**Treadle sewing stand: product brief**

**Who and why**
- For people who sew at home without mains power, or who prefer to sew by foot.
- A floor stand that carries a table and sewing head and drives the head by a foot pedal.

**Fits to**
- Wooden table, underside 720 mm above the floor, fixed with 6 mm wood screws.
- Sewing head with a pulley of 68 mm running diameter, 190 mm to the user's right of the stand's centre.
- Round leather belt, 5 mm thick.

**Use**
- Both feet rock the pedal, up to 100 cycles a minute, with up to 150 N.
- Toe travel 30 to 60 mm.
- Four to five turns of the head for each pedal cycle.
- 350 mm free width for knees and shins.
- The seated user can throw the belt off with one finger, under 15 N; treadling puts it back on.

**Loads**
- Table and head weigh 300 N.
- 500 N from someone leaning on any one corner of the stand.
- 100 N push at table height from any side, with table and head in place: no tipping, no damage.

**Safety**
- Skirts and knees stay off the front of the turning wheel, also when a knee presses with 150 N from the front or the side.

**Size and handling**
- At most 600 mm wide and 450 mm deep.
- At most 27 kg, so that two people can carry it upstairs.
- Moves sideways by hand for cleaning, but does not creep away while treadled.

**Life**
- Dry living room; the owner oils it.
- Wear in the joints can be taken up at home with hand tools.

**Business**
- 20,000 a year.
- Factory cost at most 180 dollars, without table, head and belt.

## Design

## What the foot, the knee and the table ask

The foot gives 150 N, about 100 mm behind the pedal's axis. The table adds two cases: 500 N on one corner, and a 100 N push at 720 mm. A knee adds 150 N against whatever covers the wheel.

The push sets the feet. With the stand at about 240 N and 300 N on top, weights central, rollers 185 mm in front of and behind the middle let it tip at 540 × 185 / 720 = 139 N. Feet no wider than the leg's 232 mm waist would tip at 540 × 116 / 720 = 87 N, so the feet splay.

## Where the drive goes

| Question | Chosen | Weighed against it | Why that loses |
|---|---|---|---|
| What carries the two axes | One brace between the legs | Bearings in the legs | An uneven floor shifts the legs and pulls the bearings out of line |
| Where the rod meets the pedal | Right rear corner, outside the foot area | Middle of the pedal | The crank would stand between the shins, with at most 213 mm free on either side |
| Brace | Leans back 9° | Upright | Its top rail would stand about 60 mm nearer the knees |
| Bearings | Opposed 60° cones | Bought ball bearings | Four bored housings and their shaft seats cost more than tapped lugs |
| Legs | One casting, used twice | Left and right castings | A second pattern, only to save one boss |

The brace has 14 mm thick bars and four machined corner lugs, 486 mm apart over their faces. Each leg takes two M8 screws: one 100 mm up, the other 446 mm further along the lean. Turning the leg round moves the upper screw to the other side, so the casting has two upper bosses and uses one.

## From 45 mm of toe travel to a turning wheel

The ball joint at the pedal is 147 mm from its axis. A 25 mm throw swings the pedal 2 × asin(25 / 147) = about 20°, which moves the rear edge, 131 mm back, by 45 mm. A 35 mm throw would give 62 mm and a 15 mm throw 27 mm; both miss the range. The pedal goes from 17.5° toe-up to 2° toe-down, and its front edge stays about 22 mm off the floor.

The rod pulls about 143 mm from the pedal's axis, so it carries 150 × 100 / 143 = 105 N and the crank at most 105 × 25 = 2.6 N·m. Nothing else stops or returns the pedal.

The wheel is 310 mm across. Its groove stands 190 mm to the user's right, in line with the head's pulley, and has a 3 mm floor and 20° flanks, on which a 5 mm belt runs at 303 mm: 303 / 68 = 4.5 turns of the head. The 1.2 kg rim carries the crank past dead centre.

## Joints the owner can tighten

Each cone locates its shaft radially and endwise. A screw is run in until the shaft drags, eased back and locked by a thin nut. The crankshaft's inner point runs in a hardened seat. The seat's bore is drilled through the opposite lug, which puts both bearings in line.

The crank pin runs on eight 6 mm balls between its own track and two screwed rings, the keepers. Their 1 mm gap is there for taking up wear. The rod's lower ball sits between a cap and a threaded cup, and one nut locks both to the pedal.

## Skirt and belt

A curved band stands in front of the wheel, over the inner half of the rim's width. Its ribs lie on the knee side, 4 mm from the rim. Between bare ribs a finger could reach the spokes, so a 4 mm wall is cast between them. Its foot sits in a shallow vee, so a sideways knee cannot turn it about its one bolt.

To leave the wheel, the belt must move half the rim plus half its own thickness, 7 + 2.5 = 9.5 mm. A lever on the guard swings 70° and carries it about 23 mm. A spring brings the lever back, and a sloping catch on the rim lifts the belt on again.

## Rolling one way only

The rollers don't swivel. Their pins run front to back, so the stand rolls sideways, while treadling pushes it across the rollers.

## Pieces and processes

At 20,000 a year the big openwork pieces suit sand casting: patterns pay, and ribs and bosses cost little. It asks for draft, even walls and ribs that draw one way, with 1.5 mm of stock on machined faces. Most small round steel pieces are cold-headed, which wastes little steel.

| Pieces | Material | Process |
|---|---|---|
| Legs, brace, pedal, dress guard | Cast iron | Sand cast flat, milled, drilled, painted |
| Band wheel | Cast iron | Sand cast; bore and groove turned in one chucking |
| Belt shifter, caster wheels | Cast iron | Sand cast; shifter faced and reamed, wheels drilled |
| Crankshaft | 16MnCr5 | Forged, turned, case-hardened, ground |
| Cone seat, cone screws, wheel screw | 16MnCr5 | Headed, turned where they run, case-hardened, ground |
| Keepers | 16MnCr5 | Turned from tube, case-hardened, ground |
| Pitman head | C45 | Forged, bored, tapped, slit |
| Pitman rod, ball cup, ball cap, shifter screw, caster pins | C10C | Cold-headed; the rod's ball is hardened |
| Shifter spring | Spring steel | Coiled |

Bought: balls, nuts, frame screws, guard bolt, the hub, clamp and seat screws, and the forked key for the keepers, which isn't in the model yet.

## Building it up

1. Rivet the rollers into the legs.
2. Fix the cone seat in the brace.
3. Thread one keeper and the pitman head over the crank's bend, drop in the balls, then close with the second keeper and the clamp screw.
4. Fit the wheel, set the shaft between its cones and lock the wheel screw.
5. Slip the ball cap over the rod from its threaded end, screw the rod into the head, hang the pedal on its cone screws and close the ball joint.
6. Bolt on the guard, then spring, shifter and shoulder screw.
7. Screw on both legs, standing on a flat floor, since only the screws locate them.

## Check against the brief

| Target | Verdict |
|---|---|
| Table at 720 mm, 6 mm wood screws | Met: ears milled at 720 mm, 6.6 mm holes |
| 600 × 450 mm | Met: 543 mm over the screw heads, 400 mm deep |
| 27 kg | Estimated at 24.9 kg; to be weighed |
| Toe travel 30 to 60 mm | Met: 45 mm |
| 100 cycles a minute with 150 N | Not shown: fatigue of the crank, the rod's thread and the pedal's arm under the rod's 105 N must be worked out before release, then tried at full speed |
| Four to five turns | Met: 4.5 |
| Knee room 350 mm | Met: 404 mm from guard to left leg, ahead of the crank |
| 500 N on a corner | Ear about 25 MPa; roller pin about 105 MPa, with a quarter of the 540 N weight added; whole stand to be tested |
| 100 N push | Tips at 139 N front to back, and at 540 × 255 / 720 = 191 N sideways with the rollers blocked; strength to be tested |
| Skirts off the wheel | Missed in part: the band leaves the outer half of the rim's width open in front, where the belt catch also passes. The catch stands 21 mm past the band's edge, so the band must grow outward by more than that, with room under it for the belt to ride over the catch, even while a knee presses the band in |
| Knee, 150 N | To be tested; estimated at 115 MPa in the guard's foot, with 2.2 mm of the 4 mm gap used up |
| Belt thrown with under 15 N | The spring asks about 5 N at the grip's tip; throwing and return to be tested with a belt |
| Sideways rolling, no creep | Rolls sideways only; creep to be tested |
| Wear taken up at home | Met at the cones and the ball joint; open at the keepers until a forked key is added to the parts in the box |
| Dry room, oiled by the owner | Met: iron painted, most steel blackened or painted; oil reaches the cones, the race and the ball joint from outside |
| 180 dollars | Not costed; castings, machining and bought parts must be priced before release. Served by the single leg casting, cones in tapped lugs and headed small parts |

The guard's wall ends at its arm, about 50 mm above the wheel's axis, and at its last rib, about 50 mm ahead of it. Above the arm and behind the rib a finger can still reach the spokes. This stays open: the wall must be carried on over both places, clear of the crank and rod, before release.

Trade-offs I accept:
- The crank's ball race has open sides and needs cleaning and grease.
- The pedal's cone recesses are plain iron and will wear before the hardened screws.
- Each leg shows one unused screw hole.
- The rod has no flats for a spanner.

The model that follows still has the narrow band. Next:
1. Lay out the wider band and the longer wall together with the belt's path over the catch; this holds up the release.
2. Work out the guard's foot again, since a knee on the new edge loads it more; this holds up the release too.
3. Weigh the stand with the wider band.

design.py (build123d, millimetres) builds the pieces and their assembly, and ends with product, the parts list, where each made piece names the folder of its shop programs. Its other words: bodies: what moves as one, the first standing still; joins: how the copies of a body hold; joints: a tree, each at 0 in the pose drawn; stops: copies that meet at the end of a range; loops: pins that close a linkage; rolls: how it runs on the floor; springs: their two ends; order: each copy with the way it comes from, and how far; show: about six seconds of the product at work; along: threaded on before the wire is fixed; carries: the load of its use; yearly: how many are made in a year; spec: the ratings, loads, sizes and flows of such a product. Part 1 of 2:

FILE: design.py
"""Treadle sewing stand. x runs from the user to the back, the wheel side is -y."""

from functools import cache
from math import acos, cos, degrees, radians, sin, sqrt, tan

from build123d import *


# Stand
HEIGHT = 720
HALF_SPAN = 243  # from the middle to the faces where legs and brace meet
LOW_Z, BRACE_H, LEAN = 100, 446, 9  # lower frame screws, from there to the upper ones, the brace's lean
UP_X, UP_Z = BRACE_H * sin(radians(LEAN)), LOW_Z + BRACE_H * cos(radians(LEAN))
STOCK = 1.5  # on cast faces that are machined
CUTTER = 12.7  # the end mill that faces them
PLAY = 0.08  # end play at each cone

# Leg: drawn lying, z = 0 is the parting, the smooth side up
LEG_DRAFT = 2
CROWN, BAND, PANEL_BACK, LEG_EDGE = 4.5, 6.5, 1, 4.2
RIM_W, RIM_H, LIP_W, WINDOW_LIP, SLOT_LIP, RIB_H = 6, 17.5, 5, 10, 6, 7
BOSS_D, BOSS_H, BULGE_D, LIP_R, ROOT_R = 22, 18.5, 28, 1.9, 2
TOP_W, WAIST_W, WAIST_Z, SILL_Z = 124, 116, 156, 49  # half widths and heights
BAND_Z, BASE_Z, RAIL_Z = 694, 139, 714
EAR_X, EAR_T, EAR_HOLE_X, EAR_HOLE = 151, 11, 142, 6.6
EAR_SEAT_X, EAR_SEAT_Z = 136, 711  # milled flat under the ear, for the table screw's head
WINDOW = [(45, 146, 9), (45, 688, 13)]  # half width, height, corner radius
NAME_PAD = [(52, 113, 3), (52, 133, 3)]
SLOT, SLOT_W = [(81, 210), (87, 627)], 14
LOW_SLOT, LOW_SLOT_W = [(28, 96), (110, 96)], 17
RIBS = [[(60, 146), (63.5, 637)], [(101, 146), (108.5, 637)]]
FRAME_HOLE, FRAME_SINK = 9, 14
CASTER_X, FORK_W, FORK_GAP, FORK_TOP, FORK_TIP = 185, 30, 14, 37, 7
CASTER_D, CASTER_W, CASTER_IN = 31.75, 12.7, 6.5
PIN_D, PIN_HOLE, PIN_HEAD, PIN_BORE, PIN_FLARE = 5, 5.2, 8, 3.4, 7  # a rivet with a hollow tail

# Brace: x toward the wheel side, y up from the lower frame screws, z to the front
BAR_T, BAR_DRAFT, BAR_EDGE = 7, 7, 3.2  # half thickness
LUG_D, LUG_L, LOW_LUG_L = 21, 18, 32  # the far lower lug runs right across its bar
BLEND_L, NECK_BLEND_L = 60, 45  # over which the wheel lug and the far upper lug run out into their bars
WHEEL_V, PEDAL_V = 241, -44  # heights of the two axes
WHEEL_LUG, WHEEL_LUG_D = (223, 240), 28
SEAT_LUG, SEAT_LUG_D = (102.5, 118.5), 25  # drilled through the wheel lug, in line with it
FAR_LUG, NEAR_LUG = (-211, -190), (130, 151)
NAME_PANEL, NAME_T = (-113, 27), 4
RAIL_GAP, CROSSBAR = (394, 417), (-78, -67)
TIE_W = 20  # the short bar that carries the guard
WEB_HOLE, WEB_HOLE_D = (215, 422), 6
PAD_V, PAD_D, PAD_Z, PAD_BACK, VEE, VEE_H = 40, 30, 8.5, 15.5, 30, 3  # the guard's seat is a shallow vee, in which its foot can't turn

# Cone bearings: 60 degree cones; each screw is set for play, then locked by a nut against its lug
CONE = tan(radians(30))
SCREW_L, POINT_TIP = 36, 2
WHEEL_SCREW_D, WHEEL_PITCH, SCREW_SLOT = 12, 1.25, (1.6, 2.5)
SCREW_D, SCREW_PITCH, SCREW_HEX = 10, 1, (7, 6)  # the pedal's screws stand behind the legs' sills, and end in a hexagon for a spanner
RECESS_D, PILOT_D, PILOT_L = 7.5, 3, 8
SEAT_BORE, SEAT_D, SEAT_L, SEAT_FLANGE, SEAT_LIP, SEAT_SCREW = 10.5, 10.4, 17, 15, 3, (5, 8)  # a slip fit, held by an M5 set screw

# Band wheel: z = 0 is the middle of the groove, which takes a 5 mm round belt
WHEEL_U, WHEEL_D, WHEEL_RIM, WHEEL_W = 190, 310, 16, 14
GROOVE_D, GROOVE_FLOOR, GROOVE_FLARE = 297, 3, 20
HUB_D, HUB_IN, HUB_OUT, BORE = 30, 6, 26, 14
FORK_R, SPOKE_W, BRANCH_W, BRANCH_L, SPOKE_T = 50, 13, 10, 112, 5
HUB_SCREW_Z = 18  # the M8 screw bears on the journal's flat
CATCH = [(140.5, 12, 2), (155, 1, 2), (161, 0, 2), (161, -6, 2), (152, -24, 3), (144, -24, 3)]  # the lug that lifts a thrown belt back on, nose first
CATCH_ANGLE, CATCH_H, CATCH_SLOPE = 200, 21, 15  # across from the crank pin and clear of the hub screw's line; its back slopes toward the groove

# Crank and pitman
THROW, CRANK_ANGLE, PITMAN_U = 25, -60, 166  # 50 of stroke
CRANK_D, CRANK_BENDS, CRANK_BEND_R = 11, (130, 156), 12
CHEEK_U, CHEEK_W, COLLAR_D = (174, 183), 20, 18
JOURNAL_D, RELIEF_D, FLAT_Y, FLAT_L = 13.96, 13.4, 6, 12
CRANK_PIN_D, BALL_D, BALLS, PITCH_R, RACE_R, RACE_PLAY, CONTACT = 12.4, 6, 8, 8.25, 3.1, 0.02, 40  # the ball race, as set
HEAD_D, HEAD_W, NECK_L, NECK_W, FORGE_DRAFT = 38, 12, 36, 13, 7
CLAMP_X, CLAMP_L, CLAMP_W, CLAMP_SEAT, CLAMP_SCREW, SLIT = 24.5, 30, 17, 7, (4, 16), 1.2  # the head's slit ear and its M4 screw
KEEPER_D, KEEPER_BORE, KEEPER_SLOT, TAKE_UP = 28, 20, (3.175, 1.2), 1  # M28 x 1; the gap between the two takes up wear
ROD_D, ROD_L, ROD_THREAD, ROD_BALL = 6, 229, 18, 12
CUP_D, CUP_NOSE, CUP_L, CUP_SINK = 14, 12, 38, 3  # M14 x 1.5
CAP_AF, CAP_H, CAP_BORE, CAP_MOUTH, BALL_RISE, SOCKET_R = 19, 25, 12.5, 9.6, 20, 6.06  # the ball joint

# Pedal: the origin is on its axis
PEDAL_TILT = 2
PEDAL_W, PEDAL_Y, PEDAL_X, BAR_PITCH, PEDAL_BARS = 308, 30, 18.5, 21.5, 11
GRID_BAR, GRID_T, PEDAL_RIM, PEDAL_T, CROSS_Y, PANEL_L, PANEL_T = 7.5, 4.5, 10, 6.5, 50, 210, 2
SKIRT_H, SKIRT_DRAFT = 15, 4  # the rim is deeper underneath, from the axis back
PIVOT_D, PIVOT_OUT, PIVOT_IN = 15, 2, 12
EYE_X, EYE_D, EYE_T, EYE_TILT, EYE_HOLE, EYE_FACE, ARM_W = 150, 28, 10, 12, 14.5, 32, 16

# Dress guard: the origin is on the wheel's axis, z = 0 is the plane of its ribs
GUARD_U, GUARD_R, GUARD_DROP, GUARD_T, GUARD_W, GUARD_ARC = 175, 171, 10, 7, 15, (158, 256)
HAUNCH, HAUNCH_BACK = [(169, 192), (161, 218), (159, 255)], 7  # radius and angle of the band's inside, which thickens toward the foot
FAN, FAN_RIBS, FAN_W, FAN_T = (-58, 52), (187, 211, 234, 252), 6, 3.5  # ribs in one plane, for a flat parting
GUARD_WALL = 2  # half thickness of the wall between the ribs, which keeps fingers off the spokes
HOOK_X, HOOK_RISE = 49, 3.5  # the belt guide is an open hook that needs no core
FUNNEL = [  # sections of the head, square to the shifter's axis; straight between them
    (-10, [(-12.5, 22), (-11.5, -12, 10), (11, -12, 11), (21, 22), (17, 28, 4), (-8, 28, 4)]),
    (-52.5, [(-7, 22), (-6, 6, 2.5), (0.5, 6, 2.5), (1.5, 22), (0.5, 26.5, 2), (-6, 26.5, 2)])]
STOP_X, STOP_H, STOP_BACK = (-12, -2.5), 12, 4  # the lip beside the shifter: the lever's lobe rests on its side, the grip meets its front
FOOT_W, FOOT_T, FOOT_ENDS, FOOT_GAP, GUARD_BOLT_L = 24, 24, (-14, 29), 0.6, 40

# Belt shifter: the origin is on top of its hub
SHIFTER_AT, SHIFTER_U, SHIFTER_TILT, SHIFT = (-174.5, 102), 197, 18, 70
LEVER_Z, LEVER_T, LEVER_HUB, SPIGOT_D, SHIFTER_H = -3.5, 5, 20, 11.5, 14  # the spigot stays as cast and leaves the coil room to wind down
EYE_ENDS, EYE_W, EYE_RIM = [(22, 8), (40, 7)], 9.5, 4  # the eye's near end carries the belt 23 out of the groove's plane
GRIP, GRIP_W = [(-5, 3), (-14, -6), (-16, -20)], 6.5
LOBE_L, LOBE_W = 19, 11
PEG_D, PEG_L = 6, 8  # under the lobe, for the spring
PIVOT_HEAD, PIVOT_SINK, PIVOT_SLOT = (11, 3.5), 11.6, (1.2, 1.6)
SHOULDER_D, SHIFTER_BORE, PIVOT_THREAD = 6.85, 7, (5, 8)  # M5
WIRE, COIL_R, COIL_PITCH, COIL_TURNS, SPRING_LEGS, SPRING_BEND, PRELOAD = 1, 7.3, 1.2, 4, (5, 7, 20), 2, 50
SPRING_HOLE = (1.5, 6)  # in the guard


def polar(radius, angle):
    return Vector(radius * cos(radians(angle)), radius * sin(radians(angle)))


def shape(corners):
    """A flat face through corners (x, y) or (x, y, radius)."""
    with BuildSketch() as sketch:
        face = Polygon(*[c[:2] for c in corners], align=None)
        for x, y, radius in (c for c in corners if len(c) == 3):
            fillet(sketch.vertices().sort_by_distance((x, y, 0))[0], radius)
    return sketch.sketch if face.face().normal_at().Z > 0 else Sketch([-sketch.face()])


def both_sides(half):
    return half + [(-x, *rest) for x, *rest in reversed(half)]


def bar(start, end, width):
    """A flat bar with round ends."""
    with BuildSketch() as sketch:
        SlotCenterPoint((Vector(start) + Vector(end)) / 2, end, width)
    return sketch.sketch


def drawn(sketch, height, angle, edge=0):
    """The sketch raised from the parting (lowered, if height is negative), with draft and rounded edges."""
    solids = []
    for face in sketch.faces():
        with BuildPart() as part:
            extrude(face, amount=abs(height), dir=(0, 0, 1))
            draft(part.faces().filter_by(Plane.XY, reverse=True), Plane.XY, angle)
            if edge:
                fillet(part.edges().group_by(Axis.Z)[-1], edge)
        solids.append(part.solid() if height > 0 else part.solid().mirror(Plane.XY))
    return solids


def parted(sketch, height, angle, edge=0):
    """The same to both sides of the parting."""
    upper = drawn(sketch, height, angle, edge)
    return upper + [solid.mirror(Plane.XY) for solid in upper]


def turned(profile):
    """A solid of revolution about z, from corners (radius, z)."""
    with BuildPart() as part:
        with BuildSketch(Plane.XZ):
            add(shape(profile))
        revolve(axis=Axis.Z)
    return part.part


def along_x(x, y, way=1):
    return Plane((x, y, 0), x_dir=(0, 1, 0), z_dir=(way, 0, 0)).location


def cone_recess():
    """A 60 degree centre with its pilot hole, sunk from z = 0."""
    mouth, pilot = RECESS_D / 2, PILOT_D / 2
    return turned([(0, 1), (mouth + CONE, 1), (pilot, (pilot - mouth) / CONE), (pilot, -PILOT_L), (0, -PILOT_L - 0.6 * pilot)])


FRAME_POINTS = [(-UP_X, UP_Z), (UP_X, UP_Z), (0, LOW_Z)]
FRAME_FACES = (CROWN, CROWN, BAND)
PIN_L = FORK_W - 1
ON_Z = (Align.CENTER, Align.CENTER, Align.MIN)
FORK_IN, FORK_OUT = CASTER_X - FORK_W / 2, CASTER_X + FORK_W / 2


@cache
def leg_casting():
    flank = [(WAIST_W, WAIST_Z, 14), (FORK_OUT, 64, 22)]
    outline = shape(both_sides([
        (97, RAIL_Z, 12), (105, RAIL_Z - 4, 12), (119, RAIL_Z - 4, 12), (133, HEIGHT + STOCK + 0.5), (EAR_X, HEIGHT + STOCK + 0.5), (EAR_X, HEIGHT - EAR_T),
        (TOP_W, HEIGHT - EAR_T, 17), *flank, (FORK_OUT, FORK_TIP, 6), (FORK_IN, FORK_TIP, 6), (FORK_IN, SILL_Z, 16)]))
    hollow = shape(both_sides([
        (TOP_W - RIM_W, RAIL_Z - 9, 8), (WAIST_W - RIM_W, WAIST_Z - 2, 20), (FORK_OUT - RIM_W, 62, 12), (FORK_OUT - RIM_W, 45, 6), (FORK_IN + 5, 45, 8), (FORK_IN - 7, SILL_Z + RIM_W, 16)]))
    sides = [Pos(), Rot(0, 180, 0)]
    with BuildSketch() as slots:
        add([side * bar(*SLOT, SLOT_W) for side in sides])
    with BuildSketch() as low_slots:
        add([side * bar(*LOW_SLOT, LOW_SLOT_W) for side in sides])
    with BuildSketch() as face:
        add(outline)
        add([shape(both_sides(WINDOW)), slots.sketch, low_slots.sketch], mode=Mode.SUBTRACT)
    with BuildSketch() as bands:
        add(face.sketch)
        with Locations((0, (BAND_Z + BASE_Z) / 2)):
            Rectangle(2 * FORK_OUT, BAND_Z - BASE_Z, mode=Mode.SUBTRACT)
    with BuildSketch() as bosses, Locations(FRAME_POINTS):
        Circle(BOSS_D / 2)
    with BuildSketch() as bulges, Locations(FRAME_POINTS[:2]):
        Circle(BULGE_D / 2)
    with BuildSketch() as ribs:
        add([side * bar(*rib, LIP_W) for side in sides for rib in RIBS])
    window = shape(both_sides(WINDOW))
    lips = [(window, RIM_W, WINDOW_LIP), *[(slot, LIP_W, SLOT_LIP) for slot in slots.faces() + low_slots.faces()]]
    lips = [drawn(offset(opening, width) - opening, -height, LEG_DRAFT, LIP_R) for opening, width, height in lips]
    steps = (offset(hollow, -ROOT_R - 0.5) & bands.sketch) - offset(low_slots.sketch, LIP_W + ROOT_R + 0.5) - offset(bosses.sketch, ROOT_R + 0.5) - offset(window, RIM_W + ROOT_R + 0.5)
    with BuildPart() as leg:
        add(drawn(face.sketch, -PANEL_BACK, LEG_DRAFT))
        add(drawn(outline - hollow, -RIM_H, LEG_DRAFT, LIP_R))
        add([solid for lip in lips for solid in lip])
        add(drawn(ribs.sketch, -RIB_H, LEG_DRAFT, LIP_R))
        add(drawn(bulges.sketch, -RIB_H - 2, 2 * LEG_DRAFT, LIP_R))
        add(drawn(bosses.sketch, -BOSS_H - STOCK, 2 * LEG_DRAFT))
        fillet(leg.faces().filter_by(Plane.XY).filter_by_position(Axis.Z, -PANEL_BACK, -PANEL_BACK).edges(), ROOT_R)
        add(drawn(face.sketch, CROWN, LEG_DRAFT, LEG_EDGE))
        add(drawn(bands.sketch, BAND, LEG_DRAFT, LEG_EDGE))
        add(drawn(bulges.sketch, CROWN, LEG_DRAFT, LEG_EDGE - 1))
        add(drawn(shape(both_sides(NAME_PAD)), BAND + 1.2, LEG_DRAFT, 1))
        extrude(steps, amount=2 * PANEL_BACK, dir=(0, 0, -1), mode=Mode.SUBTRACT)
        for side in sides:
            add(parted(side * bar((CASTER_X, 0), (CASTER_X, FORK_TOP - FORK_GAP / 2), FORK_GAP), RIM_H + 1, -LEG_DRAFT), mode=Mode.SUBTRACT)
    return leg.part


def make_leg():
    with BuildPart() as leg:
        add(leg_casting())
        split(bisect_by=Plane.XY.offset(-BOSS_H))
        split(bisect_by=Plane.XZ.offset(-HEIGHT))
        with Locations([(x, y, z) for (x, y), z in zip(FRAME_POINTS, FRAME_FACES)]):
            CounterSinkHole(FRAME_HOLE / 2, FRAME_SINK / 2, counter_sink_angle=90)
        with Locations(Plane.ZX.offset(HEIGHT)), Locations((-CASTER_IN, -EAR_HOLE_X), (-CASTER_IN, EAR_HOLE_X)):
            Hole(EAR_HOLE / 2, 2 * EAR_T)
        for side in (-1, 1):
            under = EAR_SEAT_Z - CUTTER / 2
            extrude(bar((side * EAR_SEAT_X, under), (side * EAR_X, under), CUTTER), amount=2 * RIM_H, both=True, mode=Mode.SUBTRACT)
            with Locations(Pos(0, 0, -CASTER_IN) * along_x(side * (CASTER_X + PIN_L / 2 + 1), CASTER_D / 2, side)):
                CounterSinkHole(PIN_HOLE / 2, PIN_HEAD / 2 + 1, FORK_W + 2, counter_sink_angle=90)
    return leg.part


PIN_NECK = (PIN_L - PIN_HEAD + PIN_D) / 2
PIN_BODY = [(PIN_BORE / 2, 2 - PIN_L / 2), (0, 3 - PIN_L / 2), (0, PIN_L / 2), (PIN_HEAD / 2, PIN_L / 2), (PIN_D / 2, PIN_NECK)]


def make_caster_pin():
    """Countersunk outside; the thin tail is spread over the inner cheek, which takes too little force to swell the shank."""
    cheek, spread, wall = 0.2 - FORK_W / 2, (PIN_FLARE - PIN_D) / 2, (PIN_D - PIN_BORE) / 2
    return turned([*PIN_BODY, (PIN_D / 2, cheek), (PIN_FLARE / 2, cheek - spread), (PIN_FLARE / 2 - wall / 2, cheek - spread - wall / 2), (PIN_BORE / 2, cheek - wall / 2)])


def caster_casting():
    with BuildPart() as wheel:
        with BuildSketch() as disc:
            Circle(CASTER_D / 2)
        add(parted(disc.sketch, CASTER_W / 2, 5, 3))
    return wheel.part


def make_caster_wheel():
    with BuildPart() as wheel:
        add(caster_casting())
        Hole(PIN_HOLE / 2)
    return wheel.part


# Each lug of the brace: from, to, height, diameter, and which ends are machined
CORNERS = [(-1, 0, LOW_LUG_L), (-1, BRACE_H, LUG_L), (1, 0, LUG_L), (1, BRACE_H, LUG_L)]
LUGS = [(*sorted((way * HALF_SPAN, way * (HALF_SPAN - length))), v, LUG_D, way) for way, v, length in CORNERS] + [
    (*FAR_LUG, PEDAL_V, LUG_D, -1), (*NEAR_LUG, PEDAL_V, LUG_D, 1), (*WHEEL_LUG, WHEEL_V, WHEEL_LUG_D, 1), (*SEAT_LUG, WHEEL_V, SEAT_LUG_D, 1)]
LUG_BORES = [8] * len(CORNERS) + [SCREW_D, SCREW_D, WHEEL_SCREW_D, SEAT_BORE]
SEAT_SCREW_U = SEAT_LUG[1] - 7


def lug_casting(start, end, v, diameter, way):
    """A round boss with low cones at its ends, for draft, and stock on the end that is faced."""
    start, end, r = start - STOCK * (way < 0), end + STOCK * (way > 0), diameter / 2
    return along_x(0, v) * turned([(0, start - 1), (r, start), (r, end), (0, end + 1)])


def blend(u, v, diameter, width, below, above):
    """A tapering root under and over a lug."""
    return [along_x(u, v) * half for half in parted(shape([(above, 0, 4), (0, diameter / 2, 6), (-below, 0, 4), (0, -diameter / 2, 6)]), width / 2, LEG_DRAFT, 3)]


@cache
def brace_casting():
    (low, high), (bottom, top), under, over = RAIL_GAP, CROSSBAR, PAD_V - TIE_W / 2, PAD_V + TIE_W / 2
    outline = shape([
        (-HALF_SPAN, BRACE_H), (-233.5, low - 30, 60), (-227, -10, 14), (-205, -36, 12), (-205, bottom, 14), (144, bottom, 14), (144, under, 8), (204, under, 10), (226, -4), (238, 2),
        (224, 38, 14), (240, 80, 40), (240, BRACE_H), (226, BRACE_H), (226, 437, 4), (130, high + 9, 200), (-209, high + 9, 30), (-229, BRACE_H)])
    # The inner arm bows in to carry the crank's seat
    opening = shape([(-222, low - 10, 12), (-214, -4, 12), (-192, -29, 14), (-192, top, 5), (133, top, 5), (133, 178, 40), (106, WHEEL_V - 24, 22), (106, WHEEL_V + 24, 22), (136, 301, 40), (135, low - 10, 12)])
    loop = shape([(147, high - 4, 14), (147, 297, 50), (117, WHEEL_V + 20, 11), (117, WHEEL_V - 20, 11), (144, 182, 50), (144, over, 10), (214, over, 12), (229, 83, 30), (229, 398, 15), (204, high + 3, 10)])
    gaps = [shape([(a, low, 7), (b, low, 7), (b, high, 7), (a, high, 7)]) for a, b in ((-222, NAME_PANEL[0] - 4), (NAME_PANEL[1] + 4, 136))]
    panel = shape([(x, y, 3) for x, y in ((NAME_PANEL[0] + 4, low), (NAME_PANEL[1] - 4, low), (NAME_PANEL[1] - 4, high), (NAME_PANEL[0] + 4, high))])
    with BuildSketch() as pad, Locations((GUARD_U, PAD_V)):
        Circle(PAD_D / 2)
    with BuildPart() as brace:
        add(parted(outline - opening - loop - gaps - panel, BAR_T, BAR_DRAFT, BAR_EDGE))
        extrude(offset(panel, 2, mode=Mode.PRIVATE), amount=NAME_T, both=True)
        add([lug_casting(*lug) for lug in LUGS])
        add(blend(WHEEL_LUG[1] - 5.5, WHEEL_V, WHEEL_LUG_D, 9, BLEND_L, BLEND_L) + blend(LUG_L / 2 - HALF_SPAN + 1, BRACE_H, LUG_D, 14, NECK_BLEND_L, LUG_D / 2))
        add(drawn(pad.sketch, PAD_Z + 3, BAR_DRAFT, 1) + drawn(pad.sketch, -PAD_BACK, BAR_DRAFT, 3))
    return brace.part


def make_brace():
    with BuildPart() as brace:
        add(brace_casting())
        for (start, end, v, diameter, way), bore in zip(LUGS, LUG_BORES):
            with Locations(along_x(end if way > 0 else start, v, way)):
                Box(diameter + 4, diameter + 4, 2 * STOCK, align=ON_Z, mode=Mode.SUBTRACT)
                Hole(bore / 2, end - start + 4)
        with Locations((SEAT_SCREW_U, WHEEL_V)):
            Cylinder(SEAT_SCREW[0] / 2, SEAT_LUG_D, align=ON_Z, mode=Mode.SUBTRACT)
        with BuildSketch(Plane.YZ.offset(GUARD_U)), Locations((PAD_V, PAD_Z)):
            add(shape(both_sides([(CUTTER / 2, 0), (CUTTER, CUTTER / 2 * tan(radians(VEE)))])))
        extrude(amount=PAD_D, both=True, mode=Mode.SUBTRACT)
        with Locations((GUARD_U, PAD_V)):
            Hole(4)  # M8
        with Locations(WEB_HOLE):
            Hole(WEB_HOLE_D / 2)
    return brace.part


PEDAL_SIDES = (PEDAL_Y - PEDAL_W / 2, PEDAL_Y + PEDAL_W / 2)
EYE = Pos(EYE_X, -PITMAN_U) * Rot(0, -EYE_TILT, 0)

@cache
def pedal_casting():
    bars = [PEDAL_X + BAR_PITCH * (k - PEDAL_BARS // 2) for k in range(PEDAL_BARS)]
    depth = bars[-1] - bars[0] + PEDAL_RIM
    near, far = PEDAL_SIDES
    inner = PEDAL_W / 2 - PEDAL_RIM + 2
    with BuildSketch() as rim:
        with Locations((PEDAL_X, PEDAL_Y)):
            RectangleRounded(depth, PEDAL_W, 11)
        add(bar((bars[-2] + 8, near + 4), (EYE_X, -PITMAN_U), ARM_W))
        with Locations((PEDAL_X, PEDAL_Y)):
            RectangleRounded(depth - 2 * PEDAL_RIM, PEDAL_W - 2 * PEDAL_RIM, 5, mode=Mode.SUBTRACT)
    with BuildSketch() as grid:
        with Locations((PEDAL_X, PEDAL_Y)):
            RectangleRounded(depth - 3, PEDAL_W - 3, 9.5)
        for k, x in enumerate(bars[:-1]):
            short, long = CROSS_Y - GRID_BAR / 2, CROSS_Y + GRID_BAR / 2
            gaps = [(-inner, -PANEL_L / 2), (PANEL_L / 2, inner)] if abs(k + 1 - PEDAL_BARS / 2) < 1 else [(-inner, -long), (-short, short), (long, inner)]
            for start, end in gaps:
                with Locations((x + BAR_PITCH / 2, PEDAL_Y + (start + end) / 2)):
                    RectangleRounded(BAR_PITCH - GRID_BAR, end - start, 3, mode=Mode.SUBTRACT)
    with BuildSketch() as panel, Locations((PEDAL_X, PEDAL_Y)):
        RectangleRounded(2 * BAR_PITCH - GRID_BAR, PANEL_L - 2 * GRID_BAR, 3)
    with BuildSketch() as eye, Locations((EYE_X, -PITMAN_U)):
        Circle(EYE_D / 2)
    with BuildPart() as pedal:
        add(drawn(grid.sketch - panel.sketch, GRID_T, BAR_DRAFT, 2))
        extrude(offset(panel.sketch, 2, mode=Mode.PRIVATE), amount=PANEL_T)
        add(drawn(eye.sketch, EYE_T, BAR_DRAFT / 2))
        mirror(about=Plane.XY)
        add(drawn(rim.sketch, PEDAL_T, BAR_DRAFT, 2.5))
        add(drawn(rim.sketch, -SKIRT_H, SKIRT_DRAFT, 2.5))
        with BuildSketch(Plane.XZ):
            add(shape([(bars[0] - PEDAL_RIM, 0.3 - PEDAL_T), (bars[0] + PEDAL_RIM, 0.3 - PEDAL_T, 40), (PEDAL_X, -SKIRT_H - 1), (bars[0] - PEDAL_RIM, -SKIRT_H - 1)]))
        extrude(amount=PEDAL_W, both=True, mode=Mode.SUBTRACT)
        for side, way in zip(PEDAL_SIDES, (-1, 1)):
            add(Rot(0, 0, 90) * lug_casting(*sorted((side + way * PIVOT_OUT, side - way * PIVOT_IN)), 0, PIVOT_D, way))
    return pedal.part


PIVOTS = [Plane((0, side + way * PIVOT_OUT, 0), z_dir=(0, way, 0)).location for side, way in zip(PEDAL_SIDES, (-1, 1))]


def make_pedal():
    with BuildPart() as pedal:
        add(pedal_casting())
        with Locations(PIVOTS):
            Box(2 * PIVOT_D, 2 * PIVOT_D, 2 * STOCK, align=ON_Z, mode=Mode.SUBTRACT)
            add(cone_recess(), mode=Mode.SUBTRACT)
        with Locations(EYE * Pos(0, 0, EYE_T / 2), EYE * Rot(180, 0, 0) * Pos(0, 0, EYE_T / 2)):
            Cylinder(EYE_FACE / 2, SKIRT_H, align=ON_Z, mode=Mode.SUBTRACT)
        with Locations(EYE):
            Hole(EYE_HOLE / 2, EYE_T)
    return pedal.part


@cache
def wheel_casting():
    outer, inner, half = WHEEL_D / 2, WHEEL_D / 2 - WHEEL_RIM, WHEEL_W / 2
    tip, across = Vector(FORK_R, 0) + polar(BRANCH_L, 60), polar(BRANCH_W / 2, 150)
    side = [(HUB_D / 5, SPOKE_W), (HUB_D / 2 + 6, SPOKE_W / 2, 25), (FORK_R + SPOKE_W / 2 * CONE - BRANCH_W * CONE, SPOKE_W / 2, 12), tuple(tip + across)[:2], tuple(tip - across)[:2]]
    spoke = shape([*side, (FORK_R + BRANCH_W * CONE, 0, 8), *[(x, -y, *r) for x, y, *r in reversed(side)]])
    with BuildPart() as wheel:
        add(turned([(inner, 0), (inner + 1, half, 3), (outer - 0.3, half, 1), (outer, 0), (outer - 0.3, -half, 1), (inner + 1, -half, 3)]))
        add(turned([(0, -HUB_IN - STOCK), (HUB_D / 2, -HUB_IN - STOCK), (HUB_D / 2 + 1, 0), (HUB_D / 2, HUB_OUT + STOCK), (0, HUB_OUT + STOCK)]))
        with PolarLocations(0, 3):
            add(parted(spoke, SPOKE_T, BAR_DRAFT, 3.5))
        add(drawn(Rot(0, 0, CATCH_ANGLE) * shape(CATCH), CATCH_H, LEG_DRAFT, 1))
    return wheel.part


def flank(radius):
    return GROOVE_FLOOR / 2 + (radius - GROOVE_D / 2) * tan(radians(GROOVE_FLARE))


RAMP_R = WHEEL_D / 2 + 0.2
RAMP = [(RAMP_R, flank(RAMP_R)), (RAMP_R + CATCH_H * tan(radians(CATCH_SLOPE)), flank(RAMP_R) + CATCH_H)]  # turned on the catch


def make_band_wheel():
    root, clear = GROOVE_D / 2, WHEEL_D / 2 + 10
    with BuildPart() as wheel:
        add(wheel_casting())
        add(turned([(root, flank(root)), *RAMP, (clear, RAMP[1][1]), (clear, -flank(clear)), (root, -flank(root))]), mode=Mode.SUBTRACT)
        with Locations((0, 0, HUB_OUT), Pos(0, 0, -HUB_IN) * Rot(180, 0, 0)):
            Cylinder(HUB_D / 2 + 1, 2 * STOCK, align=ON_Z, mode=Mode.SUBTRACT)
        Hole(BORE / 2)
        with Locations(Pos(0, 0, HUB_SCREW_Z) * along_x(0, 0, -1)):
            Cylinder(4, HUB_D, align=ON_Z, mode=Mode.SUBTRACT)  # M8
    return wheel.part


SEAT_U = SEAT_LUG[1] + SEAT_LIP
POINT_IN = (RECESS_D - POINT_TIP) / 2 / CONE - PLAY  # how deep a point stands in its recess
POINT_U, POINT_L = SEAT_U - POINT_IN, (CRANK_D - POINT_TIP) / 2 / CONE
SHOULDER_U, SHAFT_END = WHEEL_U - HUB_IN, WHEEL_U + HUB_OUT
RACE_AT = PITCH_R + RACE_R - (BALL_D + RACE_PLAY) / 2


@cache
def crank_body():
    """What stays as forged: the bend, the pin and the cheek. z runs toward the wheel, the throw is along x."""
    start, end = CHEEK_U
    lean = CHEEK_W / 2 * tan(radians(FORGE_DRAFT - 2))
    with BuildPart() as crank:
        with BuildSketch(Plane.XY.offset(start)):
            add(bar((0, 0), (THROW, 0), CHEEK_W - 1))
        extrude(amount=end - start)
        with BuildSketch(Plane.YZ):
            add(shape([(0, start), (CHEEK_W / 2, start + lean), (CHEEK_W / 2, end - lean), (0, end), (-CHEEK_W / 2, end - lean), (-CHEEK_W / 2, start + lean)]))
        extrude(amount=2 * THROW, both=True, mode=Mode.INTERSECT)
        with BuildLine(Plane.XZ):
            FilletPolyline((0, POINT_U + POINT_L), (0, CRANK_BENDS[0]), (THROW, CRANK_BENDS[1]), (THROW, start + 2), radius=CRANK_BEND_R)
        with BuildSketch(Plane.XY.offset(POINT_U + POINT_L)):
            Circle(CRANK_D / 2)
        sweep()
        with Locations((THROW, 0, PITMAN_U)):
            add(turned([(0, -5), (CRANK_D / 2 - 0.2, -5), (CRANK_PIN_D / 2, -3.5), (CRANK_PIN_D / 2, 3.5), (CRANK_D / 2 - 0.2, 5), (0, 5)]))
    return crank.part


def make_crankshaft():
    with BuildPart() as crank:
        add(crank_body())
        add(turned([(0, POINT_U), (POINT_TIP / 2, POINT_U), (CRANK_D / 2, POINT_U + POINT_L), (0, POINT_U + POINT_L)]))
        add(turned([(0, CHEEK_U[1] - 2), (COLLAR_D / 2, CHEEK_U[1] - 2), (COLLAR_D / 2, SHOULDER_U), (RELIEF_D / 2, SHOULDER_U), (RELIEF_D / 2, SHOULDER_U + 2), (JOURNAL_D / 2, SHOULDER_U + 2),
                    (JOURNAL_D / 2, SHAFT_END - 1), (JOURNAL_D / 2 - 1, SHAFT_END), (0, SHAFT_END)]))
        with Locations((0, 0, SHAFT_END)):
            add(cone_recess(), mode=Mode.SUBTRACT)
        with Locations((THROW, 0, PITMAN_U)):
            Torus(RACE_AT, RACE_R, mode=Mode.SUBTRACT)
        with Locations((-FLAT_Y, 0, WHEEL_U + HUB_SCREW_Z)):
            Box(BORE, BORE, FLAT_L, align=(Align.MAX, Align.CENTER, Align.CENTER), mode=Mode.SUBTRACT)
    return crank.part


def make_cone_seat():
    r = SEAT_D / 2
    with BuildPart() as seat:
        add(turned([(0, 0), (SEAT_FLANGE / 2, 0, 0.5), (SEAT_FLANGE / 2, -SEAT_LIP), (r, -SEAT_LIP), (r, 0.6 - SEAT_L), (r - 0.6, -SEAT_L), (0, -SEAT_L)]))
        add(cone_recess(), mode=Mode.SUBTRACT)
    return seat.part


def slotted(body, top, width, depth):
    with BuildPart() as screw:
        add(body)
        with Locations((0, 0, top)):
            Box(2 * KEEPER_D, width, 2 * depth, mode=Mode.SUBTRACT)
    return screw.part


def pointed(d):
    r, tip = d / 2, POINT_TIP / 2
    return turned([(0, 0), (tip, 0), (r, (r - tip) / CONE), (r, SCREW_L - 0.8), (r - 0.8, SCREW_L), (0, SCREW_L)])


def make_wheel_screw():
    return slotted(pointed(WHEEL_SCREW_D), SCREW_L, *SCREW_SLOT)


def make_cone_screw():
    across, length = SCREW_HEX
    with BuildPart() as screw:
        add(pointed(SCREW_D))
        with BuildSketch(Plane.XY.offset(SCREW_L)):
            RegularPolygon(across / 2, 6, major_radius=False)
        extrude(amount=length)
    return screw.part


def head_forging():
    with BuildSketch() as outline:
        Circle(HEAD_D / 2)
        add(shape([(0, NECK_W), (NECK_L + STOCK, NECK_W / 2, 3), (NECK_L + STOCK, -NECK_W / 2, 3), (0, -NECK_W)]))
        add(shape([(0, CLAMP_W / 2), (-CLAMP_L, CLAMP_W / 2, 3), (-CLAMP_L, -CLAMP_W / 2, 3), (0, -CLAMP_W / 2)]))
        fillet(outline.vertices().filter_by(lambda v: 0 < v.X < HEAD_D / 2 and abs(v.Y) > 1), 10)
        fillet(outline.vertices().filter_by(lambda v: -HEAD_D / 2 < v.X < 0 and abs(v.Y) > 1), 3)
    with BuildPart() as head:
        add(parted(outline.sketch, HEAD_W / 2, FORGE_DRAFT, 1.5))
    return head.part


CLAMP = Plane((-CLAMP_X, CLAMP_SEAT, 0), z_dir=(0, 1, 0)).location


def make_pitman_head():
    with BuildPart() as head:
        add(head_forging())
        split(bisect_by=Plane.YZ.offset(NECK_L), keep=Keep.BOTTOM)
        Hole(KEEPER_D / 2)
        with Locations(along_x(NECK_L, 0)):
            add(blind_hole(ROD_D, 12, 5, 16), mode=Mode.SUBTRACT)  # M6
        with Locations(CLAMP):
            Cylinder(CUTTER / 2, HEAD_D, align=ON_Z, mode=Mode.SUBTRACT)
            Hole(CLAMP_SCREW[0] / 2 + 0.25, CLAMP_SEAT)
            Hole(CLAMP_SCREW[0] / 2, CLAMP_W)  # M4
        Box(CLAMP_L + 1, SLIT, HEAD_W, align=(Align.MAX, Align.CENTER, Align.CENTER), mode=Mode.SUBTRACT)
    return head.part


def blind_hole(d, length, drill, depth):
    """A tapped hole sunk from z = 0, with the drill's run beyond the thread."""
    return turned([(0, 0), (d / 2, 0), (d / 2, -length), (drill / 2, -length), (drill / 2, -depth), (0, -depth - 0.3 * drill)])


TRACK_R = PITCH_R + BALL_D / 2 / cos(radians(CONTACT))  # where the cones of the outer ball track would meet
TRACK = [(KEEPER_BORE / 2, (TRACK_R - KEEPER_BORE / 2) / tan(radians(CONTACT))), (TRACK_R - TAKE_UP / 2 * tan(radians(CONTACT)), TAKE_UP / 2)]


def make_keeper():
    """Two of them form the outer ball track. The inner one is screwed in until the head has no shake; the clamp screw then locks both."""
    r, face, length = KEEPER_D / 2, TAKE_UP / 2, HEAD_W / 2
    return slotted(turned([*TRACK, (r - 0.7, face), (r, face + 0.7), (r, length), (KEEPER_BORE / 2, length)]), length, *KEEPER_SLOT)


def make_pitman_rod():
    r, ball = ROD_D / 2, ROD_BALL / 2
    neck = sqrt(ball**2 - r**2)
    with BuildPart() as rod:
        with BuildSketch(Plane.XZ):
            with BuildLine():
                RadiusArc((0, -ball), (ball, 0), -ball)
                RadiusArc((ball, 0), (r, neck), -ball)
                Polyline((r, neck), (r, ROD_L - 0.6), (r - 0.6, ROD_L), (0, ROD_L), (0, -ball))
            make_face()
        revolve(axis=Axis.Z)
    return rod.part


def make_ball_cup():
    """Screwed into the cap until the ball has no shake; its nut clamps the pedal's eye against the cap and locks it."""
    r, nose, end = CUP_D / 2, CUP_NOSE / 2, -CUP_SINK - CUP_L
    with BuildPart() as cup:
        add(turned([(0, -CUP_SINK), (nose, -CUP_SINK), (nose, -CUP_SINK - 2), (r, -CUP_SINK - 3), (r, end + 1), (r - 1, end), (0, end)]))
        Sphere(SOCKET_R, mode=Mode.SUBTRACT)
    return slotted(cup.part, end, *SCREW_SLOT)


def make_ball_cap():
    with BuildPart() as cap:
        with Locations((0, 0, -BALL_RISE)):
            add(hexagon(CAP_AF, CAP_H))
        add(turned([(0, 0), (CAP_BORE / 2, 0), (CAP_BORE / 2, -CUP_SINK), (CUP_D / 2, -CUP_SINK), (CUP_D / 2, -BALL_RISE), (0, -BALL_RISE)]), mode=Mode.SUBTRACT)
        Sphere(SOCKET_R, mode=Mode.SUBTRACT)
        Hole(CAP_MOUTH / 2)
    return cap.part


LEVER = Plane((*SHIFTER_AT, SHIFTER_U - GUARD_U), x_dir=polar(1, SHIFTER_TILT), z_dir=polar(1, SHIFTER_TILT + 90))
GUARD_TOP = Pos(*SHIFTER_AT) * Rot(0, 0, SHIFTER_TILT) * Pos(0, -SHIFTER_H)
FOOT = Rot(0, 0, -LEAN) * Pos(-PAD_Z, PAD_V - WHEEL_V)  # on the seat, at the bolt
GRIP_ARC = Edge.make_three_point_arc(*GRIP)
STOP_Y = (Rot(0, 0, -SHIFT) * GRIP_ARC).bounding_box().max.Y + GRIP_W / 2
STOP_U = SHIFTER_U - GUARD_U - STOP_Y
VEE_ENDS = [Vector(0, CUTTER / 2) + polar(length, 90 + VEE) for length in (2 * VEE_H + 1.5, -3)]
GUARD_FACES = [  # milled, with the metal to the right of each line, down to a depth
    (GUARD_TOP, (-25, 0), (5, 0), STOP_U), (GUARD_TOP, (STOP_X[1], 20), (STOP_X[1], CUTTER / 2), -7), (GUARD_TOP, (STOP_X[1] + CUTTER / 2, 0), (20, 0), -7),
    *[(FOOT, start, end, -FOOT_W / 2 - 0.2) for start, end in (
        [(p.X, p.Y) for p in VEE_ENDS], [(p.X, -p.Y) for p in VEE_ENDS[::-1]], ((-FOOT_GAP, 10), (-FOOT_GAP, -10)),
        ((2, FOOT_ENDS[0]), (-FOOT_T - 3, FOOT_ENDS[0])), ((-FOOT_T, -20), (-FOOT_T, 7.5)))]]
PEG_AT, SPRING_AT = Vector(STOP_X[1] + LOBE_W / 2, LOBE_L), Vector(-SPRING_LEGS[1], COIL_R)


@cache
def guard_casting():
    centre, parting = Vector(0, -GUARD_DROP), SHIFTER_U - GUARD_U
    with BuildSketch() as band:
        SlotArc(Edge.make_circle(GUARD_R, Plane(centre), *GUARD_ARC), GUARD_T)
    with BuildSketch() as haunch:
        with BuildLine():
            inside, outside = [centre + polar(r, a) for r, a in HAUNCH], [centre + polar(GUARD_R + 2.5, a) for _, a in HAUNCH]
            ThreePointArc(outside)
            Line(outside[-1], inside[-1])
            ThreePointArc(inside[::-1])
            Line(inside[0], outside[0])
        make_face()
        fillet(haunch.vertices(), 2)
    with BuildSketch() as wall:  # its edges end inside the band, the arm and the last rib
        with BuildLine():
            rim = [centre + polar(GUARD_R, angle) for angle in (GUARD_ARC[0], FAN_RIBS[1], FAN_RIBS[-1])]
            ThreePointArc(rim)
            Polyline(rim[-1], Vector(FAN), rim[0])
        make_face()
    arm = shape([(-166, 53), (-125, 39, 40), (FAN[0], FAN[1] - 6), (FAN[0], FAN[1] + 6), (-112, 60, 30), (-144.5, 90.5, 5), (-170, 83)])
    hook = GUARD_TOP * bar((24, -6), (HOOK_X - 1, HOOK_RISE), 6)
    stop = GUARD_TOP * shape([(STOP_X[0], -5), (STOP_X[1] + STOCK, -5), (STOP_X[1] + STOCK, STOP_H, 2), (STOP_X[0], STOP_H, 2)])
    back, front, bottom, top = STOCK + 0.7 - FOOT_GAP, -FOOT_T - STOCK - 0.7, FOOT_ENDS[0] - STOCK - 0.7, FOOT_ENDS[1]
    foot = FOOT * shape([(back, -10, 2), (back, top, 4), (front - 8, top + 3, 4), (front - 8, 18, 4), (front, 15, 3), (front, bottom, 2), (-2.5, bottom, 2)])
    with BuildSketch() as finger, Locations(GUARD_TOP * Pos(HOOK_X, HOOK_RISE)):
        Circle(3.3)
    with BuildSketch() as fan_hub, Locations(FAN):
        Circle(9)
    with BuildPart() as funnel:
        for z, corners in FUNNEL:
            with BuildSketch(LEVER.offset(z)):
                add(shape(corners))
        loft(ruled=True)
        add(Part(parted(GUARD_TOP * shape([(-40, -60), (40, -60), (40, STOCK + 1), (-40, STOCK + 1)]), 2 * parting, LEG_DRAFT)), mode=Mode.INTERSECT)
    with BuildPart() as guard:
        add(drawn(band.sketch, GUARD_W, 3, 2.2) + drawn(band.sketch, -FAN_T - 1, 3, 2.2))
        add(drawn(haunch.sketch, GUARD_W - 2.5, 3, 1) + drawn(haunch.sketch, -HAUNCH_BACK, 3, 1))
        add(funnel.part)
        add(drawn(stop, STOP_U + STOCK, LEG_DRAFT, 1) + drawn(stop, -STOP_BACK, LEG_DRAFT, 1.5))
        add(parted(arm, FAN_T + 0.5, BAR_DRAFT, 1.5))
        extrude(wall.sketch, amount=GUARD_WALL, both=True)
        for angle in FAN_RIBS:
            add(parted(bar(FAN, centre + polar(GUARD_R - 0.3, angle), FAN_W), FAN_T, BAR_DRAFT, 2.2))
        add(drawn(fan_hub.sketch, FAN_T + 1, BAR_DRAFT, 2) + drawn(fan_hub.sketch, -FOOT_W / 2 - 1.5, BAR_DRAFT, 2))
        add(parted(foot, FOOT_W / 2, 3, 1))
        add(parted(hook, FAN_T, BAR_DRAFT, 1.5))
        add(drawn(finger.sketch, parting, LEG_DRAFT, 2) + drawn(finger.sketch, -FAN_T - 0.5, LEG_DRAFT, 2))
    return guard.part


def make_dress_guard():
    with BuildPart() as guard:
        add(guard_casting())
        for place, start, end, depth in GUARD_FACES:
            aside = (Vector(end) - start).normalized().rotate(Axis.Z, 90) * CUTTER / 2
            extrude(Pos(0, 0, depth) * place * bar(aside + start, aside + end, CUTTER), amount=4 * GUARD_W, dir=(0, 0, 1), mode=Mode.SUBTRACT)
        with Locations(FOOT * along_x(0, 0)):
            Hole(FRAME_HOLE / 2, FOOT_T)
        with Locations(LEVER.offset(-SHIFTER_H)):
            add(blind_hole(PIVOT_THREAD[0], PIVOT_THREAD[1] + 1.5, 4.2, PIVOT_THREAD[1] + 4), mode=Mode.SUBTRACT)  # M5
            with Locations(SPRING_AT):
                Hole(SPRING_HOLE[0] / 2, SPRING_HOLE[1])
    return guard.part


@cache
def shifter_casting():
    with BuildSketch() as eye:
        add([bar(*ends, EYE_W + 2 * EYE_RIM) for ends in (EYE_ENDS, ((LEVER_HUB / 3, 0), EYE_ENDS[0]))])
        add(bar(*EYE_ENDS, EYE_W), mode=Mode.SUBTRACT)
    with BuildSketch() as grip:
        SlotArc(GRIP_ARC, GRIP_W)
    with BuildSketch() as peg, Locations(PEG_AT):
        Circle(PEG_D / 2)
    hub, spigot, end = LEVER_HUB / 2, SPIGOT_D / 2, 0.2 - SHIFTER_H - STOCK
    with BuildPart() as lever:
        with Locations((0, 0, LEVER_Z)):
            add(parted(eye.sketch, LEVER_T / 2, BAR_DRAFT, 1.5))
            add(parted(grip.sketch, LEVER_T / 2 + 0.5, BAR_DRAFT, 2.2))
            add(parted(bar((PEG_AT.X, 0), PEG_AT, LOBE_W), LEVER_T / 2 + 0.3, BAR_DRAFT, 1.5))
            add(drawn(peg.sketch, -PEG_L, LEG_DRAFT, 1))
        add(turned([(0, STOCK), (hub - 0.6, STOCK), (hub, LEVER_Z), (hub - 0.4, LEVER_Z - 4, 1), (spigot, LEVER_Z - 4, 1), (spigot - 0.3, end), (0, end)]))
    return lever.part

def make_belt_shifter():
    with BuildPart() as lever:
        add(shifter_casting())
        split(bisect_by=Plane.XY, keep=Keep.BOTTOM)
        with Locations(Pos(0, 0, 0.2 - SHIFTER_H) * Rot(180, 0, 0)):
            Cylinder(SPIGOT_D / 2, 2 * STOCK, align=ON_Z, mode=Mode.SUBTRACT)
        CounterBoreHole(SHIFTER_BORE / 2, PIVOT_SINK / 2, PIVOT_HEAD[1])
    return lever.part


SHOULDER_L = SHIFTER_H - PIVOT_HEAD[1] + 0.2

def make_shifter_screw():
    (head, height), (d, length), under = PIVOT_HEAD, PIVOT_THREAD, SHOULDER_L
    body = turned([(0, under + height), (head / 2, under + height, 1.5), (head / 2, under), (SHOULDER_D / 2, under), (SHOULDER_D / 2, 0),
                   (d / 2 - 0.26, 0), (d / 2 - 0.26, -0.8), (d / 2, -0.8), (d / 2, 0.5 - length), (d / 2 - 0.5, -length), (0, -length)])
    return slotted(body, under + height, *PIVOT_SLOT)


SPRING_Z = WIRE / 2 + 0.1
SPRING_END = degrees(acos(PEG_AT.X / PEG_AT.length) + acos((COIL_R + (PEG_D - 0.35 + WIRE) / 2) / PEG_AT.length))  # where the upper leg leaves the coil
SPRING_SWEEP = 360 * COIL_TURNS + 90 - SPRING_END
SPRING_TOP = polar(COIL_R, SPRING_END) + Vector(0, 0, SPRING_Z + COIL_PITCH * SPRING_SWEEP / 360)
SPRING_TIPS = (SPRING_AT - Vector(0, 0, SPRING_LEGS[0]), SPRING_TOP + polar(SPRING_LEGS[2], SPRING_END - 90))


def make_shifter_spring():
    lift = Vector(0, 0, SPRING_Z)
    with BuildPart() as spring:
        with BuildLine():
            FilletPolyline(SPRING_TIPS[0], SPRING_AT + lift, Vector(0, COIL_R) + lift, radius=SPRING_BEND)
            add(Rot(0, 0, 90) * Edge.make_helix(COIL_PITCH, SPRING_TOP.Z - SPRING_Z, COIL_R, lift, lefthand=True))
            Line(SPRING_TOP, SPRING_TIPS[1])
        with BuildSketch(Plane(SPRING_TIPS[0])):
            Circle(WIRE / 2)
        sweep()
    return spring.part


def hexagon(across, height):
    corner = across / 2 / cos(radians(30))
    with BuildPart() as part:
        with BuildSketch():
            RegularPolygon(across / 2, 6, major_radius=False)
        extrude(amount=height)
        bevel = (corner + 0.1 - across / 2 + 0.2) * CONE
        add(turned([(0, 0), (across / 2 - 0.2, 0), (corner + 0.1, bevel), (corner + 0.1, height - bevel), (across / 2 - 0.2, height), (0, height)]), mode=Mode.INTERSECT)
    return part.part


def make_nut(d, across, height):
    with BuildPart() as nut:
        add(hexagon(across, height))
        Hole(d / 2)
    return nut.part


def make_frame_screw():
    """ISO 2010 M8 x 40"""
    with BuildPart() as screw:
        with BuildSketch(Plane.XZ):
            with BuildLine():
                Polyline((7.9, 0), (7.9, -0.75), (4, -4.65), (4, -39.4), (3.4, -40), (0, -40), (0, 2))
                TangentArc((0, 2), (7.9, 0), tangent=(1, 0))
            make_face()
        revolve(axis=Axis.Z)
    return slotted(screw.part, 2, 2, 3.2)


def make_hub_screw():
    """ISO 1207 M8 x 12"""
    return slotted(turned([(0, 5), (6.5, 5, 1), (6.5, 0), (4, 0), (4, -11.4), (3.4, -12), (0, -12)]), 5, 2, 2)


def make_guard_bolt():
    """ISO 4017 M8"""
    return hexagon(13, 5.3) + turned([(0, 0), (4, 0), (4, 0.6 - GUARD_BOLT_L), (3.4, -GUARD_BOLT_L), (0, -GUARD_BOLT_L)])


def socketed(profile, top, across, depth):
    with BuildPart() as screw:
        add(turned(profile))
        with BuildSketch(Plane.XY.offset(top)):
            RegularPolygon(across / 2, 6, major_radius=False)
        extrude(amount=-depth, mode=Mode.SUBTRACT)
    return screw.part


def make_clamp_screw():
    """ISO 4762 M4"""
    d, length = CLAMP_SCREW
    return socketed([(0, 4), (3.5, 4, 0.4), (3.5, 0), (d / 2, 0), (d / 2, 0.4 - length), (d / 2 - 0.4, -length), (0, -length)], 4, 3, 2.2)


def make_seat_screw():
    """ISO 4026 M5"""
    d, length = SEAT_SCREW
    return socketed([(0, 0), (d / 2, 0), (d / 2, 0.75 - length), (d / 2 - 0.75, -length), (0, -length)], 0, 2.5, 3)


# Where everything stands
BRACE = Plane((0, 0, LOW_Z), x_dir=(0, -1, 0), z_dir=(-cos(radians(LEAN)), 0, sin(radians(LEAN)))).location
LEGS = [Rot(0, 0, turn) * Plane.XZ.offset(HALF_SPAN + BOSS_H).location for turn in (0, 180)]
AXLE = Pos((BRACE * Pos(0, WHEEL_V)).position) * Plane.XZ.location
CRANK = AXLE * Rot(0, 0, CRANK_ANGLE)
PEDAL = Pos((BRACE * Pos(0, PEDAL_V)).position) * Rot(0, PEDAL_TILT, 0)
SOCKET = PEDAL * EYE * Pos(0, 0, EYE_T / 2 + BALL_RISE)
CRANK_PIN = (CRANK * Pos(THROW, 0, PITMAN_U)).position
DOWN_ROD = (SOCKET.position - CRANK_PIN).normalized()
PITMAN = Plane(CRANK_PIN, x_dir=DOWN_ROD, z_dir=(0, -1, 0)).location
GUARD = AXLE * Pos(0, 0, GUARD_U)
SHIFTER = GUARD * LEVER.location
SPRING = SHIFTER * Pos(0, 0, -SHIFTER_H)
CASTERS = [leg * Pos(0, 0, -CASTER_IN) * along_x(way * CASTER_X, CASTER_D / 2, way) for leg in LEGS for way in (-1, 1)]
FRAME_SCREWS = [leg * Pos(*FRAME_POINTS[k], FRAME_FACES[k] + 4.65 - (FRAME_SINK - 8) / 2) for leg, upper in zip(LEGS, (1, 0)) for k in (upper, 2)]
LOCK_NUTS = [BRACE * along_x(NEAR_LUG[1], PEDAL_V), BRACE * along_x(FAR_LUG[0], PEDAL_V, -1)]
BALL_PLACES = [PITMAN * Rot(0, 0, 360 * k / BALLS) * Pos(PITCH_R, 0) for k in range(BALLS)]
HUB_SCREW = CRANK * Pos(0, 0, WHEEL_U + HUB_SCREW_Z) * along_x(-FLAT_Y - 12, 0, -1)
GUARD_BOLT = GUARD * FOOT * along_x(-FOOT_T, 0, -1)

if __name__ == "__main__":
    leg, caster, pin, keeper = make_leg(), make_caster_wheel(), make_caster_pin(), make_keeper()
    frame_screw, cone_screw, lock_nut, ball = make_frame_screw(), make_cone_screw(), make_nut(SCREW_D, 16, 5), Sphere(BALL_D / 2)
    assembly = Compound(children=[
        BRACE * make_brace(),  # Brace-1
        *[place * leg for place in LEGS],  # Leg
        *[place * frame_screw for place in FRAME_SCREWS],  # Frame screw
        *[place * caster for place in CASTERS],  # Caster wheel
        *[place * pin for place in CASTERS],  # Caster pin
        AXLE * Pos(0, 0, SEAT_U) * make_cone_seat(),  # Cone seat-1
        BRACE * Pos(SEAT_SCREW_U, WHEEL_V, SEAT_D / 2 + SEAT_SCREW[1]) * make_seat_screw(),  # Seat screw-1
        AXLE * Pos(0, 0, SHAFT_END - POINT_IN) * make_wheel_screw(),  # Wheel screw-1
        BRACE * along_x(WHEEL_LUG[1], WHEEL_V) * make_nut(WHEEL_SCREW_D, 18, 6),  # Wheel nut-1
        *[PEDAL * pivot * Pos(0, 0, -POINT_IN) * cone_screw for pivot in PIVOTS],  # Cone screw
        *[place * lock_nut for place in LOCK_NUTS],  # Lock nut
        CRANK * make_crankshaft(),  # Crankshaft-1
        CRANK * Pos(0, 0, WHEEL_U) * make_band_wheel(),  # Band wheel-1
        HUB_SCREW * make_hub_screw(),  # Hub screw-1
        PITMAN * make_pitman_head(),  # Pitman head-1
        *[PITMAN * Rot(turn, 0, 0) * keeper for turn in (0, 180)],  # Keeper
        *[place * ball for place in BALL_PLACES],  # Ball
        PITMAN * CLAMP * make_clamp_screw(),  # Clamp screw-1
        Plane(SOCKET.position, z_dir=-DOWN_ROD).location * make_pitman_rod(),  # Pitman rod-1
        PITMAN * along_x(NECK_L, 0) * make_nut(ROD_D, 10, 3),  # Rod nut-1
        PEDAL * make_pedal(),  # Pedal-1
        SOCKET * make_ball_cap(),  # Ball cap-1
        SOCKET * make_ball_cup(),  # Ball cup-1
        PEDAL * EYE * Pos(0, 0, -EYE_T / 2 - 7) * make_nut(CUP_D, 21, 7),  # Cup nut-1
        GUARD * make_dress_guard(),  # Dress guard-1
        GUARD_BOLT * make_guard_bolt(),  # Guard bolt-1
        SHIFTER * make_belt_shifter(),  # Belt shifter-1
        SPRING * make_shifter_spring(),  # Shifter spring-1
        SPRING * make_shifter_screw(),  # Shifter screw-1
    ])


def way(place, direction=(0, 0, 1)):
    return (place * Pos(direction)).position - place.position


def put(copy, direction, travel, **more):
    return {"put": [copy], "from": direction, "travel": travel, **more}


def over_the_bend(copy, lip):
    """The way of a ring whose narrowest place lies lip from the ball track, off the crank's point."""
    low, high = CRANK_BENDS
    return {"put": [copy], "path": [way(CRANK, move) for move in ((0, 0, high - PITMAN_U - lip), (-THROW, 0, low - high), (0, 0, -25))]}


def roll_in(k):
    """A ball is dropped into the open race on the side away from the crank's bend, and rolls round to its place."""
    slope = polar(3.3, CONTACT - 90)
    angle = 360 / BALLS * (BALLS * (k > BALLS / 2) - k)
    return {"put": [f"Ball-{k + 1}"], "path": [way(PITMAN, (slope.X, 0, slope.Y)), FAR * 14], **({"turn": {"at": CRANK_PIN, "axis": NEAR, "angle": angle}} if k else {})}


def made(folder, material, finish, **more):
    return {"folder": folder, "material": material, "finish": finish, **more}


def thread(d, pitch, start, end, male=True):
    return {"male": male, "d": d, "pitch": pitch, "from": list(start), "to": list(end)}


def fine_nut(d, pitch, height, finish):
    return {"bought": f"thin hexagon nut ISO 8675 M{d}x{pitch}", "material": "steel", "finish": finish, "threads": [thread(d, pitch, (0, 0, 0), (0, 0, height), False)]}


PAINT, BLACK, IRON = "#94674a paint", "blackened steel", "cast iron"
SOFT_STEEL, CASE_STEEL = "cold-heading steel C10C", "case-hardening steel 16MnCr5"
NEAR, FAR, FRONT = Vector(0, -1, 0), Vector(0, 1, 0), way(BRACE)
KNEE = (GUARD * Pos(0, -GUARD_DROP) * Pos(polar(GUARD_R + GUARD_T / 2, GUARD_ARC[0] + 7))).position

product = {
    "name": "Treadle sewing stand",
    "yearly": 20000,
